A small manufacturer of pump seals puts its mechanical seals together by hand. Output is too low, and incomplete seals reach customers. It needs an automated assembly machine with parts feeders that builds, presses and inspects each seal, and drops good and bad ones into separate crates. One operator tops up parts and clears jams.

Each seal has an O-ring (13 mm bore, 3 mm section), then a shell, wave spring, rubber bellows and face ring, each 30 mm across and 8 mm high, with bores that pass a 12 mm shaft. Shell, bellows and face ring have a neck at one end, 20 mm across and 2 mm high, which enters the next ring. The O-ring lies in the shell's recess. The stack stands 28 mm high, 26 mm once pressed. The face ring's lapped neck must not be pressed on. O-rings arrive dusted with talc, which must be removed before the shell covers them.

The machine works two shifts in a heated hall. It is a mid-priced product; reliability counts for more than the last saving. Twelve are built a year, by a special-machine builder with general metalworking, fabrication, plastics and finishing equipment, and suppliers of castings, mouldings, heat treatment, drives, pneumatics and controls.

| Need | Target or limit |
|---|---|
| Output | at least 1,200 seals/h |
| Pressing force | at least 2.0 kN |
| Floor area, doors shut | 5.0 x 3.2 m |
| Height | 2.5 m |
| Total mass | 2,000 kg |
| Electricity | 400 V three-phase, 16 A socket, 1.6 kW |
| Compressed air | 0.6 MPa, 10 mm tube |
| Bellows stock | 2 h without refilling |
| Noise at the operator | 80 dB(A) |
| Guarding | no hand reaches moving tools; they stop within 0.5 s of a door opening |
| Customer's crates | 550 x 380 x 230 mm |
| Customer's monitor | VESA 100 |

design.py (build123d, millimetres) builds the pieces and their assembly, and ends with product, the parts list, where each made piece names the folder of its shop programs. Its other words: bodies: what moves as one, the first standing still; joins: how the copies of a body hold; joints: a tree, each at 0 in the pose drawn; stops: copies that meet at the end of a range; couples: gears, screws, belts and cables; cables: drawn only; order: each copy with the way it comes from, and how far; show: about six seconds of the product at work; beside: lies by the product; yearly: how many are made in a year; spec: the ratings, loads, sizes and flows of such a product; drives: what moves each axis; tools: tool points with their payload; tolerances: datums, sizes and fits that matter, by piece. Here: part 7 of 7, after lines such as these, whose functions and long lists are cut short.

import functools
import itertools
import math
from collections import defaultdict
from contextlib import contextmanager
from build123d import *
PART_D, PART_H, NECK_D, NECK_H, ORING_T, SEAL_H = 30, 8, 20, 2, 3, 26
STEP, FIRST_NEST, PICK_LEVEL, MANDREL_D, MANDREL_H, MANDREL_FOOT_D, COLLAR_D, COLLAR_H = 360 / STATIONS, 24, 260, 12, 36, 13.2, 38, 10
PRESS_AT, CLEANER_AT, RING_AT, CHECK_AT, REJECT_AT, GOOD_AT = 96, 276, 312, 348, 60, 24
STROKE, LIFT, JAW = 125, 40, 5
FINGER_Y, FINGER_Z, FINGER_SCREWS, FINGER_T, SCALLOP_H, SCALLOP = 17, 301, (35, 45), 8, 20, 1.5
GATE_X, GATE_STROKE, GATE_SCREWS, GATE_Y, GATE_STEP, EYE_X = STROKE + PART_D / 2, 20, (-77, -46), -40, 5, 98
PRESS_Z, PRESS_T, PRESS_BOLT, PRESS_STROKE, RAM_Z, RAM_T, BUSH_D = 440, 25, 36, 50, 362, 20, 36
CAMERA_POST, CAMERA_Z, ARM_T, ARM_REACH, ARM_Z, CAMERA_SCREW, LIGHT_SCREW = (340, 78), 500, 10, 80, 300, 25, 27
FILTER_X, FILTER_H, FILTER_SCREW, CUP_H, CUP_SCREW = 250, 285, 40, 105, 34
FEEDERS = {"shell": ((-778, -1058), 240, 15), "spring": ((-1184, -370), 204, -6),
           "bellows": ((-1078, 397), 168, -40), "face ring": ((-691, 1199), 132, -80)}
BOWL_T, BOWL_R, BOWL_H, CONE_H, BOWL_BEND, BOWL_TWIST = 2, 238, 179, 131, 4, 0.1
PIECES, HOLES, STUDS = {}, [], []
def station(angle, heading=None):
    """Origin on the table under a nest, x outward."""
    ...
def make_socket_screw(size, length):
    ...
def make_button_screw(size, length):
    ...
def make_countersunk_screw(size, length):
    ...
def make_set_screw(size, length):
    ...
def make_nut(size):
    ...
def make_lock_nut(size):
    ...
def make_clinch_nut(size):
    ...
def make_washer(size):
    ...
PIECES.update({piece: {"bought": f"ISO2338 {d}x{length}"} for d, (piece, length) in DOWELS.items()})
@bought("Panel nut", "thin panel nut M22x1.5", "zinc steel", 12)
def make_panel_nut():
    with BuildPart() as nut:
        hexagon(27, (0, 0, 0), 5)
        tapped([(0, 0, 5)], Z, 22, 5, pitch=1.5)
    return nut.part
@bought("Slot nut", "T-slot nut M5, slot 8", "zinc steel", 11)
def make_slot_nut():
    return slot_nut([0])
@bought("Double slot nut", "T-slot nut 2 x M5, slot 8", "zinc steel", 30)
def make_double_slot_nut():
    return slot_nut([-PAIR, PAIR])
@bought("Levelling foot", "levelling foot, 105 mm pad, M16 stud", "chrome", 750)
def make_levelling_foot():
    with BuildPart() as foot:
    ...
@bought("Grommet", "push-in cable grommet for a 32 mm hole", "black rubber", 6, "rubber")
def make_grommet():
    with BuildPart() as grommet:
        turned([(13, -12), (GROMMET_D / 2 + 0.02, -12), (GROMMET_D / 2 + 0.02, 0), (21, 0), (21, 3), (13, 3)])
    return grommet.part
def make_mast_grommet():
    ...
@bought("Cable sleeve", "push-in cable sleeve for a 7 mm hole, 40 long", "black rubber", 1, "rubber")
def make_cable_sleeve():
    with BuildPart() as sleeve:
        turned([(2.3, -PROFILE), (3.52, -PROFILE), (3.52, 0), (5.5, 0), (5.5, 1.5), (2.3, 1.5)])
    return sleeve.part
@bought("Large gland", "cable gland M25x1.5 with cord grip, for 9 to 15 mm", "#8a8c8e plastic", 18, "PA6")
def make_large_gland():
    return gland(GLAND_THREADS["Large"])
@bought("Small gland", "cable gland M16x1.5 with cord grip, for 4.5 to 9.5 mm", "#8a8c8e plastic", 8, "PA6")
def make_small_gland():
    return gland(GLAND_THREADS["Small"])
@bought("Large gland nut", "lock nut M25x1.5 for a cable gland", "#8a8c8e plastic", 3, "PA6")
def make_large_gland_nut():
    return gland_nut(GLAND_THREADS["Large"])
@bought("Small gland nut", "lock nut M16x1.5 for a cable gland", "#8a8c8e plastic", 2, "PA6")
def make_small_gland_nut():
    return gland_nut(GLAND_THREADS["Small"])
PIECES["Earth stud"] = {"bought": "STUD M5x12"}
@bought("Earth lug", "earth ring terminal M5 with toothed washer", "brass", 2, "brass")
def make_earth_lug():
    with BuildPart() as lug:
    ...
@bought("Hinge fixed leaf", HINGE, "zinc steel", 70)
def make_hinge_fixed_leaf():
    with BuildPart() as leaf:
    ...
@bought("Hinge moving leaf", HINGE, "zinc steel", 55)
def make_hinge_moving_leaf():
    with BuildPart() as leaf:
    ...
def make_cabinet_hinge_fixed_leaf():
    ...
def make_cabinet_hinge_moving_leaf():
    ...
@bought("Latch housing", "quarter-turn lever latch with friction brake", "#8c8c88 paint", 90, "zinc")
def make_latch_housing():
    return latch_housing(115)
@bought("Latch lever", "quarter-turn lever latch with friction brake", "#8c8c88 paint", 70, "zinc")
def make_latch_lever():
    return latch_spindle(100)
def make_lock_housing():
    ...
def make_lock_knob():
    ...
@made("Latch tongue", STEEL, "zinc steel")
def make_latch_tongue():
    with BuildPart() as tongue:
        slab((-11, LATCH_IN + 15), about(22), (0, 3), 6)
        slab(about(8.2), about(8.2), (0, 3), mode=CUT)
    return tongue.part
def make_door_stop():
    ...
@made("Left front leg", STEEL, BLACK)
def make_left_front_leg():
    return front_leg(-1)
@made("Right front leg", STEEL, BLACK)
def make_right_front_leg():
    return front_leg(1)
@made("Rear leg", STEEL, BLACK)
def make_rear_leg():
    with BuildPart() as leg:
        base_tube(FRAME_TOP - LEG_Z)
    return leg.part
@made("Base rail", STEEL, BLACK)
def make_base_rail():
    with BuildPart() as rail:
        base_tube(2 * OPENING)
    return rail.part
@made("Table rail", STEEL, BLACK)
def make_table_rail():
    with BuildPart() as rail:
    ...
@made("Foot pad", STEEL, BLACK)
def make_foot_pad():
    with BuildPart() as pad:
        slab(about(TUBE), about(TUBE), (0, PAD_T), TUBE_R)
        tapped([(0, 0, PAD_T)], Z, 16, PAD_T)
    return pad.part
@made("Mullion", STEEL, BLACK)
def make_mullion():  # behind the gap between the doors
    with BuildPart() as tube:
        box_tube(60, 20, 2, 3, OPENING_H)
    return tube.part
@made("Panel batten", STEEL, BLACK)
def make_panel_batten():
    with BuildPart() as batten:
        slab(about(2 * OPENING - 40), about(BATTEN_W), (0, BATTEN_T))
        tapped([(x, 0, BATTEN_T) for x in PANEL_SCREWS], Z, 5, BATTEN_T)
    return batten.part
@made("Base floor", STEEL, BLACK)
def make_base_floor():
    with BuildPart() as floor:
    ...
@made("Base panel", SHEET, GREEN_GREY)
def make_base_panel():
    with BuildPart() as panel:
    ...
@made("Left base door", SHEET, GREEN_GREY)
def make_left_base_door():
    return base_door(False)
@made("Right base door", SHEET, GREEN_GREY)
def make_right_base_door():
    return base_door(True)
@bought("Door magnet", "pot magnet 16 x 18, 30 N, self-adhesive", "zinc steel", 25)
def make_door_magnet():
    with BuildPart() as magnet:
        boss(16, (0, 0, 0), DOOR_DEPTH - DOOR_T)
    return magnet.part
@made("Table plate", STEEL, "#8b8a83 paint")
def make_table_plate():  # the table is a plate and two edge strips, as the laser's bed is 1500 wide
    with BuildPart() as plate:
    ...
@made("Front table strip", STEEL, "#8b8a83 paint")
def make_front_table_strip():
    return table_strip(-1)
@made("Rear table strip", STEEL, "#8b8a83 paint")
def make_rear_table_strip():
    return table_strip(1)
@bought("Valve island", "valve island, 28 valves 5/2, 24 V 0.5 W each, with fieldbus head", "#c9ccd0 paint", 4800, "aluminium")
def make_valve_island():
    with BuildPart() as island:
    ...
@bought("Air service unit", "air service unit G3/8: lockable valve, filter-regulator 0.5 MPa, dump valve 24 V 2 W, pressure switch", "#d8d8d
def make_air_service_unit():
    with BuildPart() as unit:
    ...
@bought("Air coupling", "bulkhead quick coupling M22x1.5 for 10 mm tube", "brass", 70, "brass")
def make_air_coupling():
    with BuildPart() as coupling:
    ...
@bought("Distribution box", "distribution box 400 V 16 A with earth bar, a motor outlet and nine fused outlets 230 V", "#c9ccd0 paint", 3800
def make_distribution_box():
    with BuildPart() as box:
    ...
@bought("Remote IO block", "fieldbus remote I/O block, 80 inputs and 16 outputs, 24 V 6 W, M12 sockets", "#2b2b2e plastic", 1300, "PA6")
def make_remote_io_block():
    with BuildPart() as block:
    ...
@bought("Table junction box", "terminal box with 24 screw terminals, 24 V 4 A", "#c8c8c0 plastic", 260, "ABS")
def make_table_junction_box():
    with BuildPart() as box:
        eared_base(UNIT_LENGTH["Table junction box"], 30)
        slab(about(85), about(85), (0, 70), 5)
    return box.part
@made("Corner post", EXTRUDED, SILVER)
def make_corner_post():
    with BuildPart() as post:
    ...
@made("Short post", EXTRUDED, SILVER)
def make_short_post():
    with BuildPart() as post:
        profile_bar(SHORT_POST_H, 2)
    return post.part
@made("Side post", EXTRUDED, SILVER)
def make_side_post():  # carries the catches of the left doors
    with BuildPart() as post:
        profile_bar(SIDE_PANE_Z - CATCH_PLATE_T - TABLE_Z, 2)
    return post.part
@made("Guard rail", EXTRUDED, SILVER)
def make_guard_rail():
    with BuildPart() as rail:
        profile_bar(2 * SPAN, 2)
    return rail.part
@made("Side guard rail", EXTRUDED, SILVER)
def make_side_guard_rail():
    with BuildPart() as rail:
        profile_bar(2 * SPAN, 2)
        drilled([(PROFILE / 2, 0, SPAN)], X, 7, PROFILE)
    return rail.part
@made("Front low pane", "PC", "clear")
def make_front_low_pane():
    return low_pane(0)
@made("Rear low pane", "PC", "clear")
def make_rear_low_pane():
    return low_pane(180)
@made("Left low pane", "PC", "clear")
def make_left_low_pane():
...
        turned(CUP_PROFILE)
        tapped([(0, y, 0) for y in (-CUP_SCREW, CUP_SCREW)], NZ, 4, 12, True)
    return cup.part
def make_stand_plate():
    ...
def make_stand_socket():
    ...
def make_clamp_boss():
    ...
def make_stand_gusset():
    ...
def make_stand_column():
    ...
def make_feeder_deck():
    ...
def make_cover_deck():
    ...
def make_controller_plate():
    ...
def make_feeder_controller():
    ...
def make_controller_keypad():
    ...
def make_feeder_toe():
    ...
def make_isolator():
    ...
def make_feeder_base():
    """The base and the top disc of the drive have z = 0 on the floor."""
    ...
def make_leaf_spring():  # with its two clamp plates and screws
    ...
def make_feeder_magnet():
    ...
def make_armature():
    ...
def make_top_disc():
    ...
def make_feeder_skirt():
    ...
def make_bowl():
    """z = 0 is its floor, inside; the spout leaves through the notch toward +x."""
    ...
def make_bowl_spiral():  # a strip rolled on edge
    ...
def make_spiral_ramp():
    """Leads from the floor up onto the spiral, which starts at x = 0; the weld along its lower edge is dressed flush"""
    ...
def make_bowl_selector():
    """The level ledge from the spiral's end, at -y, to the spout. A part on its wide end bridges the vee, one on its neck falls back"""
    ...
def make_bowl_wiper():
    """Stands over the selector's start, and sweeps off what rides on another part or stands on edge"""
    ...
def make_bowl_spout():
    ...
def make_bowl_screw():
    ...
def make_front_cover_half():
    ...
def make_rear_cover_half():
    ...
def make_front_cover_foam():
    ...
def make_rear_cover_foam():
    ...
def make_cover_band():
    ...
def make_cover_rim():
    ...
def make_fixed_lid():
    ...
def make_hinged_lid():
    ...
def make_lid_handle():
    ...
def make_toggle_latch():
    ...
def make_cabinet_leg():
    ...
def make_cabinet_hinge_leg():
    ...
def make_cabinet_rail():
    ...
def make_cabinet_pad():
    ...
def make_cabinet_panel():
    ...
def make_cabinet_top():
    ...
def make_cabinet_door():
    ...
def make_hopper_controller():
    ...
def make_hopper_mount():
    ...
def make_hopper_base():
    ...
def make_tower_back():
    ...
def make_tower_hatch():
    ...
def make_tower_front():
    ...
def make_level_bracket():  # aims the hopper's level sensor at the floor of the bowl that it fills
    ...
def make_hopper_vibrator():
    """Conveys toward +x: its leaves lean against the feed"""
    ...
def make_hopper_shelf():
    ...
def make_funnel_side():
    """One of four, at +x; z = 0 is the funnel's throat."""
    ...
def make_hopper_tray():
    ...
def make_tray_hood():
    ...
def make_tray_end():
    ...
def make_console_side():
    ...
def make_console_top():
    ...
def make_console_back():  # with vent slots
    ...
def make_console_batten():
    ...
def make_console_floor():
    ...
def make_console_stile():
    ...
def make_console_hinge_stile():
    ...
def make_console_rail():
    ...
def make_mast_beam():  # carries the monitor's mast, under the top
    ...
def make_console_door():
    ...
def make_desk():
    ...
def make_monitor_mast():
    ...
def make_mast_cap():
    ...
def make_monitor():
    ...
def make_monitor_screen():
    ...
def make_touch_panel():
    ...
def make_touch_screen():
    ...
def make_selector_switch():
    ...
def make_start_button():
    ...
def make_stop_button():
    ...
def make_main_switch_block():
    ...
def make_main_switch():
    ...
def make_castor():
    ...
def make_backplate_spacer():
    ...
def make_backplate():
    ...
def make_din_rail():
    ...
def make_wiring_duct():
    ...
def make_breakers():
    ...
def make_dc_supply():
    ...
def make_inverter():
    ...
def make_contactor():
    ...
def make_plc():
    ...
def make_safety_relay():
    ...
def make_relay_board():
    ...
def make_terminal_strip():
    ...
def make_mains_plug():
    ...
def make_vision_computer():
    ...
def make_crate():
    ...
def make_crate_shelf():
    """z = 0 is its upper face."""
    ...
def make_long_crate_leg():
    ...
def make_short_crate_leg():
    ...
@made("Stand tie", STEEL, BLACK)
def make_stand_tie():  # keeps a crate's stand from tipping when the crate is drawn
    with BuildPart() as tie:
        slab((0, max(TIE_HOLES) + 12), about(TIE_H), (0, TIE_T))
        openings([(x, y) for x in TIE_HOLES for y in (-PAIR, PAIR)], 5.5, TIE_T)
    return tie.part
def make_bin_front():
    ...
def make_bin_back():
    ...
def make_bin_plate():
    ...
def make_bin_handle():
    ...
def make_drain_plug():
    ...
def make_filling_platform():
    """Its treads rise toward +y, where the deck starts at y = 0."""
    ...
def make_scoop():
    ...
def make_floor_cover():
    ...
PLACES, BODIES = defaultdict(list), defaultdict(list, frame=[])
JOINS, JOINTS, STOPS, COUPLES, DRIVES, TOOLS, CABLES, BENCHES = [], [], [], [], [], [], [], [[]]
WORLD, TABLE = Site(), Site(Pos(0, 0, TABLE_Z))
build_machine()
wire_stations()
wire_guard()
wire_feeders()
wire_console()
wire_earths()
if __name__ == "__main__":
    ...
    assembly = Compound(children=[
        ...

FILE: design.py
        *[place * make_drum_foot() for place in PLACES["Drum foot"]],  # Drum foot
        *[place * make_pocket_disc() for place in PLACES["Pocket disc"]],  # Pocket disc
        *[place * make_disc_hub() for place in PLACES["Disc hub"]],  # Disc hub
        *[place * make_drum_cone() for place in PLACES["Drum cone"]],  # Drum cone
        *[place * make_outlet_wiper() for place in PLACES["Outlet wiper"]],  # Outlet wiper
        *[place * make_drum_lid() for place in PLACES["Drum lid"]],  # Drum lid
        *[place * make_hood() for place in PLACES["Hood"]],  # Hood
        *[place * make_hood_corner() for place in PLACES["Hood corner"]],  # Hood corner
        *[place * make_hood_band() for place in PLACES["Hood band"]],  # Hood band
        *[place * make_hood_bracket() for place in PLACES["Hood bracket"]],  # Hood bracket
        *[place * make_level_sensor() for place in PLACES["Level sensor"]],  # Level sensor
        *[place * make_stand_plate() for place in PLACES["Stand plate"]],  # Stand plate
        *[place * make_stand_socket() for place in PLACES["Stand socket"]],  # Stand socket
        *[place * make_stand_gusset() for place in PLACES["Stand gusset"]],  # Stand gusset
        *[place * make_clamp_boss() for place in PLACES["Clamp boss"]],  # Clamp boss
        *[place * make_stand_column() for place in PLACES["Stand column"]],  # Stand column
        *[place * make_controller_plate() for place in PLACES["Controller plate"]],  # Controller plate
        *[place * make_feeder_deck() for place in PLACES["Feeder deck"]],  # Feeder deck
        *[place * make_feeder_controller() for place in PLACES["Feeder controller"]],  # Feeder controller
        *[place * make_controller_keypad() for place in PLACES["Controller keypad"]],  # Controller keypad
        *[place * make_feeder_magnet() for place in PLACES["Feeder magnet"]],  # Feeder magnet
        *[place * make_armature() for place in PLACES["Armature"]],  # Armature
        *[place * make_feeder_base() for place in PLACES["Feeder base"]],  # Feeder base
        *[place * make_top_disc() for place in PLACES["Top disc"]],  # Top disc
        *[place * make_feeder_skirt() for place in PLACES["Feeder skirt"]],  # Feeder skirt
        *[place * make_leaf_spring() for place in PLACES["Leaf spring"]],  # Leaf spring
        *[place * make_isolator() for place in PLACES["Isolator"]],  # Isolator
        *[place * make_feeder_toe() for place in PLACES["Feeder toe"]],  # Feeder toe
        *[place * make_bowl() for place in PLACES["Bowl"]],  # Bowl
        *[place * make_bowl_spiral() for place in PLACES["Bowl spiral"]],  # Bowl spiral
        *[place * make_spiral_ramp() for place in PLACES["Spiral ramp"]],  # Spiral ramp
        *[place * make_bowl_selector() for place in PLACES["Bowl selector"]],  # Bowl selector
        *[place * make_bowl_wiper() for place in PLACES["Bowl wiper"]],  # Bowl wiper
        *[place * make_bowl_spout() for place in PLACES["Bowl spout"]],  # Bowl spout
        *[place * make_bowl_screw() for place in PLACES["Bowl screw"]],  # Bowl screw
        *[place * make_cover_deck() for place in PLACES["Cover deck"]],  # Cover deck
        *[place * make_cover_band() for place in PLACES["Cover band"]],  # Cover band
        *[place * make_front_cover_half() for place in PLACES["Front cover half"]],  # Front cover half
        *[place * make_cover_rim() for place in PLACES["Cover rim"]],  # Cover rim
        *[place * make_front_cover_foam() for place in PLACES["Front cover foam"]],  # Front cover foam
        *[place * make_rear_cover_half() for place in PLACES["Rear cover half"]],  # Rear cover half
        *[place * make_rear_cover_foam() for place in PLACES["Rear cover foam"]],  # Rear cover foam
        *[place * make_toggle_latch() for place in PLACES["Toggle latch"]],  # Toggle latch
        *[place * make_fixed_lid() for place in PLACES["Fixed lid"]],  # Fixed lid
        *[place * make_hinged_lid() for place in PLACES["Hinged lid"]],  # Hinged lid
        *[place * make_lid_handle() for place in PLACES["Lid handle"]],  # Lid handle
        *[place * make_cabinet_top() for place in PLACES["Cabinet top"]],  # Cabinet top
        *[place * make_cabinet_leg() for place in PLACES["Cabinet leg"]],  # Cabinet leg
        *[place * make_cabinet_hinge_leg() for place in PLACES["Cabinet hinge leg"]],  # Cabinet hinge leg
        *[place * make_cabinet_rail() for place in PLACES["Cabinet rail"]],  # Cabinet rail
        *[place * make_cabinet_panel() for place in PLACES["Cabinet panel"]],  # Cabinet panel
        *[place * make_cabinet_pad() for place in PLACES["Cabinet pad"]],  # Cabinet pad
        *[place * make_door_stop() for place in PLACES["Door stop"]],  # Door stop
        *[place * make_cabinet_door() for place in PLACES["Cabinet door"]],  # Cabinet door
        *[place * make_cabinet_hinge_fixed_leaf() for place in PLACES["Cabinet hinge fixed leaf"]],  # Cabinet hinge fixed leaf
        *[place * make_cabinet_hinge_moving_leaf() for place in PLACES["Cabinet hinge moving leaf"]],  # Cabinet hinge moving leaf
        *[place * make_lock_housing() for place in PLACES["Lock housing"]],  # Lock housing
        *[place * make_lock_knob() for place in PLACES["Lock knob"]],  # Lock knob
        *[place * make_hopper_controller() for place in PLACES["Hopper controller"]],  # Hopper controller
        *[place * make_hopper_mount() for place in PLACES["Hopper mount"]],  # Hopper mount
        *[place * make_hopper_base() for place in PLACES["Hopper base"]],  # Hopper base
        *[place * make_tower_back() for place in PLACES["Tower back"]],  # Tower back
        *[place * make_hopper_shelf() for place in PLACES["Hopper shelf"]],  # Hopper shelf
        *[place * make_tower_front() for place in PLACES["Tower front"]],  # Tower front
        *[place * make_funnel_side() for place in PLACES["Funnel side"]],  # Funnel side
        *[place * make_hopper_vibrator() for place in PLACES["Hopper vibrator"]],  # Hopper vibrator
        *[place * make_hopper_tray() for place in PLACES["Hopper tray"]],  # Hopper tray
        *[place * make_tray_hood() for place in PLACES["Tray hood"]],  # Tray hood
        *[place * make_tray_end() for place in PLACES["Tray end"]],  # Tray end
        *[place * make_mast_grommet() for place in PLACES["Mast grommet"]],  # Mast grommet
        *[place * make_level_bracket() for place in PLACES["Level bracket"]],  # Level bracket
        *[place * make_tower_hatch() for place in PLACES["Tower hatch"]],  # Tower hatch
        *[place * make_crate_shelf() for place in PLACES["Crate shelf"]],  # Crate shelf
        *[place * make_long_crate_leg() for place in PLACES["Long crate leg"]],  # Long crate leg
        *[place * make_short_crate_leg() for place in PLACES["Short crate leg"]],  # Short crate leg
        *[place * make_crate() for place in PLACES["Crate"]],  # Crate
        *[place * make_bin_plate() for place in PLACES["Bin plate"]],  # Bin plate
        *[place * make_bin_front() for place in PLACES["Bin front"]],  # Bin front
        *[place * make_bin_back() for place in PLACES["Bin back"]],  # Bin back
        *[place * make_bin_handle() for place in PLACES["Bin handle"]],  # Bin handle
        *[place * make_drain_plug() for place in PLACES["Drain plug"]],  # Drain plug
        *[place * make_filling_platform() for place in PLACES["Filling platform"]],  # Filling platform
        *[place * make_scoop() for place in PLACES["Scoop"]],  # Scoop
        *[place * make_floor_cover() for place in PLACES["Floor cover"]],  # Floor cover
        *[place * make_console_floor() for place in PLACES["Console floor"]],  # Console floor
        *[place * make_console_side() for place in PLACES["Console side"]],  # Console side
        *[place * make_console_hinge_stile() for place in PLACES["Console hinge stile"]],  # Console hinge stile
        *[place * make_console_stile() for place in PLACES["Console stile"]],  # Console stile
        *[place * make_console_rail() for place in PLACES["Console rail"]],  # Console rail
        *[place * make_console_batten() for place in PLACES["Console batten"]],  # Console batten
        *[place * make_mast_beam() for place in PLACES["Mast beam"]],  # Mast beam
        *[place * make_console_top() for place in PLACES["Console top"]],  # Console top
        *[place * make_monitor_mast() for place in PLACES["Monitor mast"]],  # Monitor mast
        *[place * make_mast_cap() for place in PLACES["Mast cap"]],  # Mast cap
        *[place * make_castor() for place in PLACES["Castor"]],  # Castor
        *[place * make_desk() for place in PLACES["Desk"]],  # Desk
        *[place * make_touch_panel() for place in PLACES["Touch panel"]],  # Touch panel
        *[place * make_touch_screen() for place in PLACES["Touch screen"]],  # Touch screen
        *[place * make_selector_switch() for place in PLACES["Selector switch"]],  # Selector switch
        *[place * make_start_button() for place in PLACES["Start button"]],  # Start button
        *[place * make_stop_button() for place in PLACES["Stop button"]],  # Stop button
        *[place * make_main_switch() for place in PLACES["Main switch"]],  # Main switch
        *[place * make_main_switch_block() for place in PLACES["Main switch block"]],  # Main switch block
        *[place * make_monitor() for place in PLACES["Monitor"]],  # Monitor
        *[place * make_monitor_screen() for place in PLACES["Monitor screen"]],  # Monitor screen
        *[place * make_vision_computer() for place in PLACES["Vision computer"]],  # Vision computer
        *[place * make_console_door() for place in PLACES["Console door"]],  # Console door
        *[place * make_console_back() for place in PLACES["Console back"]],  # Console back
        *[place * make_backplate_spacer() for place in PLACES["Backplate spacer"]],  # Backplate spacer
        *[place * make_backplate() for place in PLACES["Backplate"]],  # Backplate
        *[place * make_din_rail() for place in PLACES["DIN rail"]],  # DIN rail
        *[place * make_wiring_duct() for place in PLACES["Wiring duct"]],  # Wiring duct
        *[place * make_breakers() for place in PLACES["Breakers"]],  # Breakers
        *[place * make_contactor() for place in PLACES["Contactor"]],  # Contactor
        *[place * make_inverter() for place in PLACES["Inverter"]],  # Inverter
        *[place * make_dc_supply() for place in PLACES["DC supply"]],  # DC supply
        *[place * make_plc() for place in PLACES["PLC"]],  # PLC
        *[place * make_safety_relay() for place in PLACES["Safety relay"]],  # Safety relay
        *[place * make_relay_board() for place in PLACES["Relay board"]],  # Relay board
        *[place * make_terminal_strip() for place in PLACES["Terminal strip"]],  # Terminal strip
        *[place * make_mains_plug() for place in PLACES["Mains plug"]],  # Mains plug
        *[place * make_socket_screw(3, 12) for place in PLACES["Socket screw M3x12"]],  # Socket screw M3x12
        *[place * make_socket_screw(3, 16) for place in PLACES["Socket screw M3x16"]],  # Socket screw M3x16
        *[place * make_socket_screw(4, 12) for place in PLACES["Socket screw M4x12"]],  # Socket screw M4x12
        *[place * make_socket_screw(4, 16) for place in PLACES["Socket screw M4x16"]],  # Socket screw M4x16
        *[place * make_socket_screw(4, 20) for place in PLACES["Socket screw M4x20"]],  # Socket screw M4x20
        *[place * make_socket_screw(4, 25) for place in PLACES["Socket screw M4x25"]],  # Socket screw M4x25
        *[place * make_socket_screw(4, 45) for place in PLACES["Socket screw M4x45"]],  # Socket screw M4x45
        *[place * make_socket_screw(5, 8) for place in PLACES["Socket screw M5x8"]],  # Socket screw M5x8
        *[place * make_socket_screw(5, 10) for place in PLACES["Socket screw M5x10"]],  # Socket screw M5x10
        *[place * make_socket_screw(5, 12) for place in PLACES["Socket screw M5x12"]],  # Socket screw M5x12
        *[place * make_socket_screw(5, 16) for place in PLACES["Socket screw M5x16"]],  # Socket screw M5x16
        *[place * make_socket_screw(5, 20) for place in PLACES["Socket screw M5x20"]],  # Socket screw M5x20
        *[place * make_socket_screw(5, 25) for place in PLACES["Socket screw M5x25"]],  # Socket screw M5x25
        *[place * make_socket_screw(5, 30) for place in PLACES["Socket screw M5x30"]],  # Socket screw M5x30
        *[place * make_socket_screw(5, 35) for place in PLACES["Socket screw M5x35"]],  # Socket screw M5x35
        *[place * make_socket_screw(5, 50) for place in PLACES["Socket screw M5x50"]],  # Socket screw M5x50
        *[place * make_socket_screw(6, 12) for place in PLACES["Socket screw M6x12"]],  # Socket screw M6x12
        *[place * make_socket_screw(6, 16) for place in PLACES["Socket screw M6x16"]],  # Socket screw M6x16
        *[place * make_socket_screw(6, 20) for place in PLACES["Socket screw M6x20"]],  # Socket screw M6x20
        *[place * make_socket_screw(6, 25) for place in PLACES["Socket screw M6x25"]],  # Socket screw M6x25
        *[place * make_socket_screw(6, 30) for place in PLACES["Socket screw M6x30"]],  # Socket screw M6x30
        *[place * make_socket_screw(8, 20) for place in PLACES["Socket screw M8x20"]],  # Socket screw M8x20
        *[place * make_socket_screw(8, 25) for place in PLACES["Socket screw M8x25"]],  # Socket screw M8x25
        *[place * make_socket_screw(8, 30) for place in PLACES["Socket screw M8x30"]],  # Socket screw M8x30
        *[place * make_socket_screw(8, 35) for place in PLACES["Socket screw M8x35"]],  # Socket screw M8x35
        *[place * make_socket_screw(10, 35) for place in PLACES["Socket screw M10x35"]],  # Socket screw M10x35
        *[place * make_socket_screw(10, 40) for place in PLACES["Socket screw M10x40"]],  # Socket screw M10x40
        *[place * make_socket_screw(12, 25) for place in PLACES["Socket screw M12x25"]],  # Socket screw M12x25
        *[place * make_socket_screw(12, 35) for place in PLACES["Socket screw M12x35"]],  # Socket screw M12x35
        *[place * make_socket_screw(12, 55) for place in PLACES["Socket screw M12x55"]],  # Socket screw M12x55
        *[place * make_button_screw(4, 6) for place in PLACES["Button screw M4x6"]],  # Button screw M4x6
        *[place * make_button_screw(4, 8) for place in PLACES["Button screw M4x8"]],  # Button screw M4x8
        *[place * make_button_screw(4, 10) for place in PLACES["Button screw M4x10"]],  # Button screw M4x10
        *[place * make_button_screw(4, 12) for place in PLACES["Button screw M4x12"]],  # Button screw M4x12
        *[place * make_button_screw(5, 8) for place in PLACES["Button screw M5x8"]],  # Button screw M5x8
        *[place * make_button_screw(5, 10) for place in PLACES["Button screw M5x10"]],  # Button screw M5x10
        *[place * make_button_screw(5, 12) for place in PLACES["Button screw M5x12"]],  # Button screw M5x12
        *[place * make_button_screw(5, 16) for place in PLACES["Button screw M5x16"]],  # Button screw M5x16
        *[place * make_button_screw(5, 20) for place in PLACES["Button screw M5x20"]],  # Button screw M5x20
        *[place * make_button_screw(5, 40) for place in PLACES["Button screw M5x40"]],  # Button screw M5x40
        *[place * make_button_screw(6, 12) for place in PLACES["Button screw M6x12"]],  # Button screw M6x12
        *[place * make_button_screw(6, 16) for place in PLACES["Button screw M6x16"]],  # Button screw M6x16
        *[place * make_button_screw(8, 20) for place in PLACES["Button screw M8x20"]],  # Button screw M8x20
        *[place * make_countersunk_screw(4, 16) for place in PLACES["Countersunk screw M4x16"]],  # Countersunk screw M4x16
        *[place * make_countersunk_screw(8, 30) for place in PLACES["Countersunk screw M8x30"]],  # Countersunk screw M8x30
        *[place * make_countersunk_screw(8, 40) for place in PLACES["Countersunk screw M8x40"]],  # Countersunk screw M8x40
        *[place * make_set_screw(4, 16) for place in PLACES["Set screw M4x16"]],  # Set screw M4x16
        *[place * make_set_screw(6, 12) for place in PLACES["Set screw M6x12"]],  # Set screw M6x12
        *[place * make_nut(5) for place in PLACES["Nut M5"]],  # Nut M5
        *[place * make_nut(8) for place in PLACES["Nut M8"]],  # Nut M8
        *[place * make_nut(10) for place in PLACES["Nut M10"]],  # Nut M10
        *[place * make_nut(16) for place in PLACES["Nut M16"]],  # Nut M16
        *[place * make_lock_nut(8) for place in PLACES["Lock nut M8"]],  # Lock nut M8
        *[place * make_clinch_nut(4) for place in PLACES["Clinch nut M4"]],  # Clinch nut M4
        *[place * make_clinch_nut(5) for place in PLACES["Clinch nut M5"]],  # Clinch nut M5
        *[place * make_washer(3) for place in PLACES["Washer M3"]],  # Washer M3
        *[place * make_washer(5) for place in PLACES["Washer M5"]],  # Washer M5
    ])

LOADERS, UNLOADERS, CLOSED = list(FEEDERS), ["reject", "good"], FINGER_Y + SCALLOP - PART_D / 2
SUCTION_CUP = WORLD.sub(station(CLEANER_AT) * Pos(0, 0, FILTER_H + ARM_T))


def each(names, joint, value):
    return {f"{name} {joint}": value for name in names}

# One cycle: index; pick at the tracks, place an O-ring and press; place on the nests, and set the finished seals down on their chutes; index.
# At work the reject unit moves only for a seal that the camera has failed, and a cycle takes 2.5 s
CYCLE = [({"dial": STEP, "drum disc": 30}, 0.9),
         ({**each(LOADERS, "lift", LIFT), **each(LOADERS, "escapement", GATE_STROKE), **each(UNLOADERS, "slide", STROKE), "press": PRESS_STROKE, "O-ring gate": LIFT}, 0.7),
         ({**each(LOADERS, "grip", CLOSED), **each(UNLOADERS, "lift", LIFT), "O-ring pusher": LIFT}, 0.4),
         ({**each(LOADERS, "lift", 0), **each(UNLOADERS, "grip", CLOSED), "press": 0, "O-ring pusher": 0}, 0.7),
         ({**each(LOADERS, "slide", STROKE), **each(LOADERS, "escapement", 0), **each(UNLOADERS, "lift", 0), "O-ring gate": 0}, 0.6),
         ({**each(LOADERS, "lift", LIFT), **each(UNLOADERS, "slide", 0)}, 0.6),
         ({**each(LOADERS, "grip", 0), **each(UNLOADERS, "lift", LIFT)}, 0.3),
         ({**each(LOADERS, "lift", 0), **each(UNLOADERS, "grip", 0)}, 0.4),
         ({**each(LOADERS, "slide", 0), **each(UNLOADERS, "lift", 0)}, 0.6),
         ({"dial": 2 * STEP, "drum disc": 60}, 0.9)]

product = {
    "name": "Rotary assembly machine for mechanical seals",
    "yearly": 12,

    "pieces": PIECES,
    "bodies": dict(BODIES),
    "joins": JOINS,
    "joints": JOINTS,
    "stops": STOPS,
    "couples": COUPLES,
    "drives": DRIVES,
    "tools": TOOLS,
    # These pairs are screwed together and aligned, and their dowel holes are then reamed through both.
    "tolerances": {"together": [["Camera arm", "Camera pillar"], ["Sensor arm", "Sensor pillar"], ["Pick block", "Pick pillar"],
                                *[["Table plate", f"{name} pillar"] for name in ("Camera", "Sensor", "Pick")]]},
    "beside": [copy for copy in BODIES["frame"] if copy.startswith(("Bin", "Drain", "Filling", "Scoop", "Floor"))],
    # 400 V three-phase, 16 A: plug, main switch, breakers; two contactors in series and the inverter (1.3 A) feed the
    #   indexer's motor (0.8 A, 1.6 A peak) through the terminal strip, the power link and the distribution box.
    # 230 V, 6 A: breakers, the fourth pole of both contactors, relay board, power link, distribution box; from there one lead to each feeder
    #   controller and on to its magnet (0.7 A), to each linear vibrator (0.2 A), to the hopper's controller and its vibrator (0.5 A), and,
    #   in the motor's cable, to its brake (0.1 A). A full queue stops its bowl; the hopper runs while its level sensor finds the bowl low.
    # Earth: plug, earth bar on the terminal strip, console and its door; through the power link the distribution box, base and table;
    #   from each controller the feeder's deck, or the hopper's door, cabinet and tower. Motors and magnets have an earth core.
    # 24 V, 10 A from the DC supply: PLC, safety relay, touch panel, computer (2.5 A) and monitor (1 A) in the console; through the control
    #   link the remote I/O block and valve island (0.6 A). The block's inputs take the cylinder and pressure switches and the part, queue,
    #   nest, cycle and spring-level sensors; its outputs the tower light, camera and ring light (0.4 A) and the drum's steps; 8.9 A in all.
    # Data: fieldbus from the PLC to the remote I/O block and on to the valve island; Ethernet from camera to computer, and on to the PLC.
    # Safety chain, 24 V, two channels, hard-wired: the console's stop button, and through junction box and safety link four stop buttons and
    #   eight door switches, reach the safety relay. It drops both contactors (motor, brake, every feeder) and the inverter's torque, and,
    #   back through the safety link, the dump valve and the drum's motor (0.75 A). The brake stops the dial in 0.1 s; a check valve holds the press.
    # Air, 0.5 MPa: coupling, service unit, valve island; two hoses to each slide, lift, gripper, the press, the O-ring gate and its pusher,
    #   those of lift and gripper in an energy chain; one hose to each escapement, the drum's jet and the dust extractor.
    "cables": CABLES,
    "order": BENCHES[0],
    "show": [{"move": {**move, **each(LOADERS, "bowl", BOWL_TWIST * (-1) ** k)}, "seconds": seconds} for k, (move, seconds) in enumerate(CYCLE)],
    "spec": {"grams": 1770000,
             "volts": 400, "watts": 1600, "mates": [["Monitor mast-1", "VESA 100"]],
             # the dust extractor draws through the cup; compressed air stays inside bought valves, hoses and cylinders
             "flows": [{"of": "air", "bar": 0.1, "in": SUCTION_CUP.point(0, 0, 5), "out": SUCTION_CUP.point(0, 0, CUP_H + 15), "bore": 30}]},
}
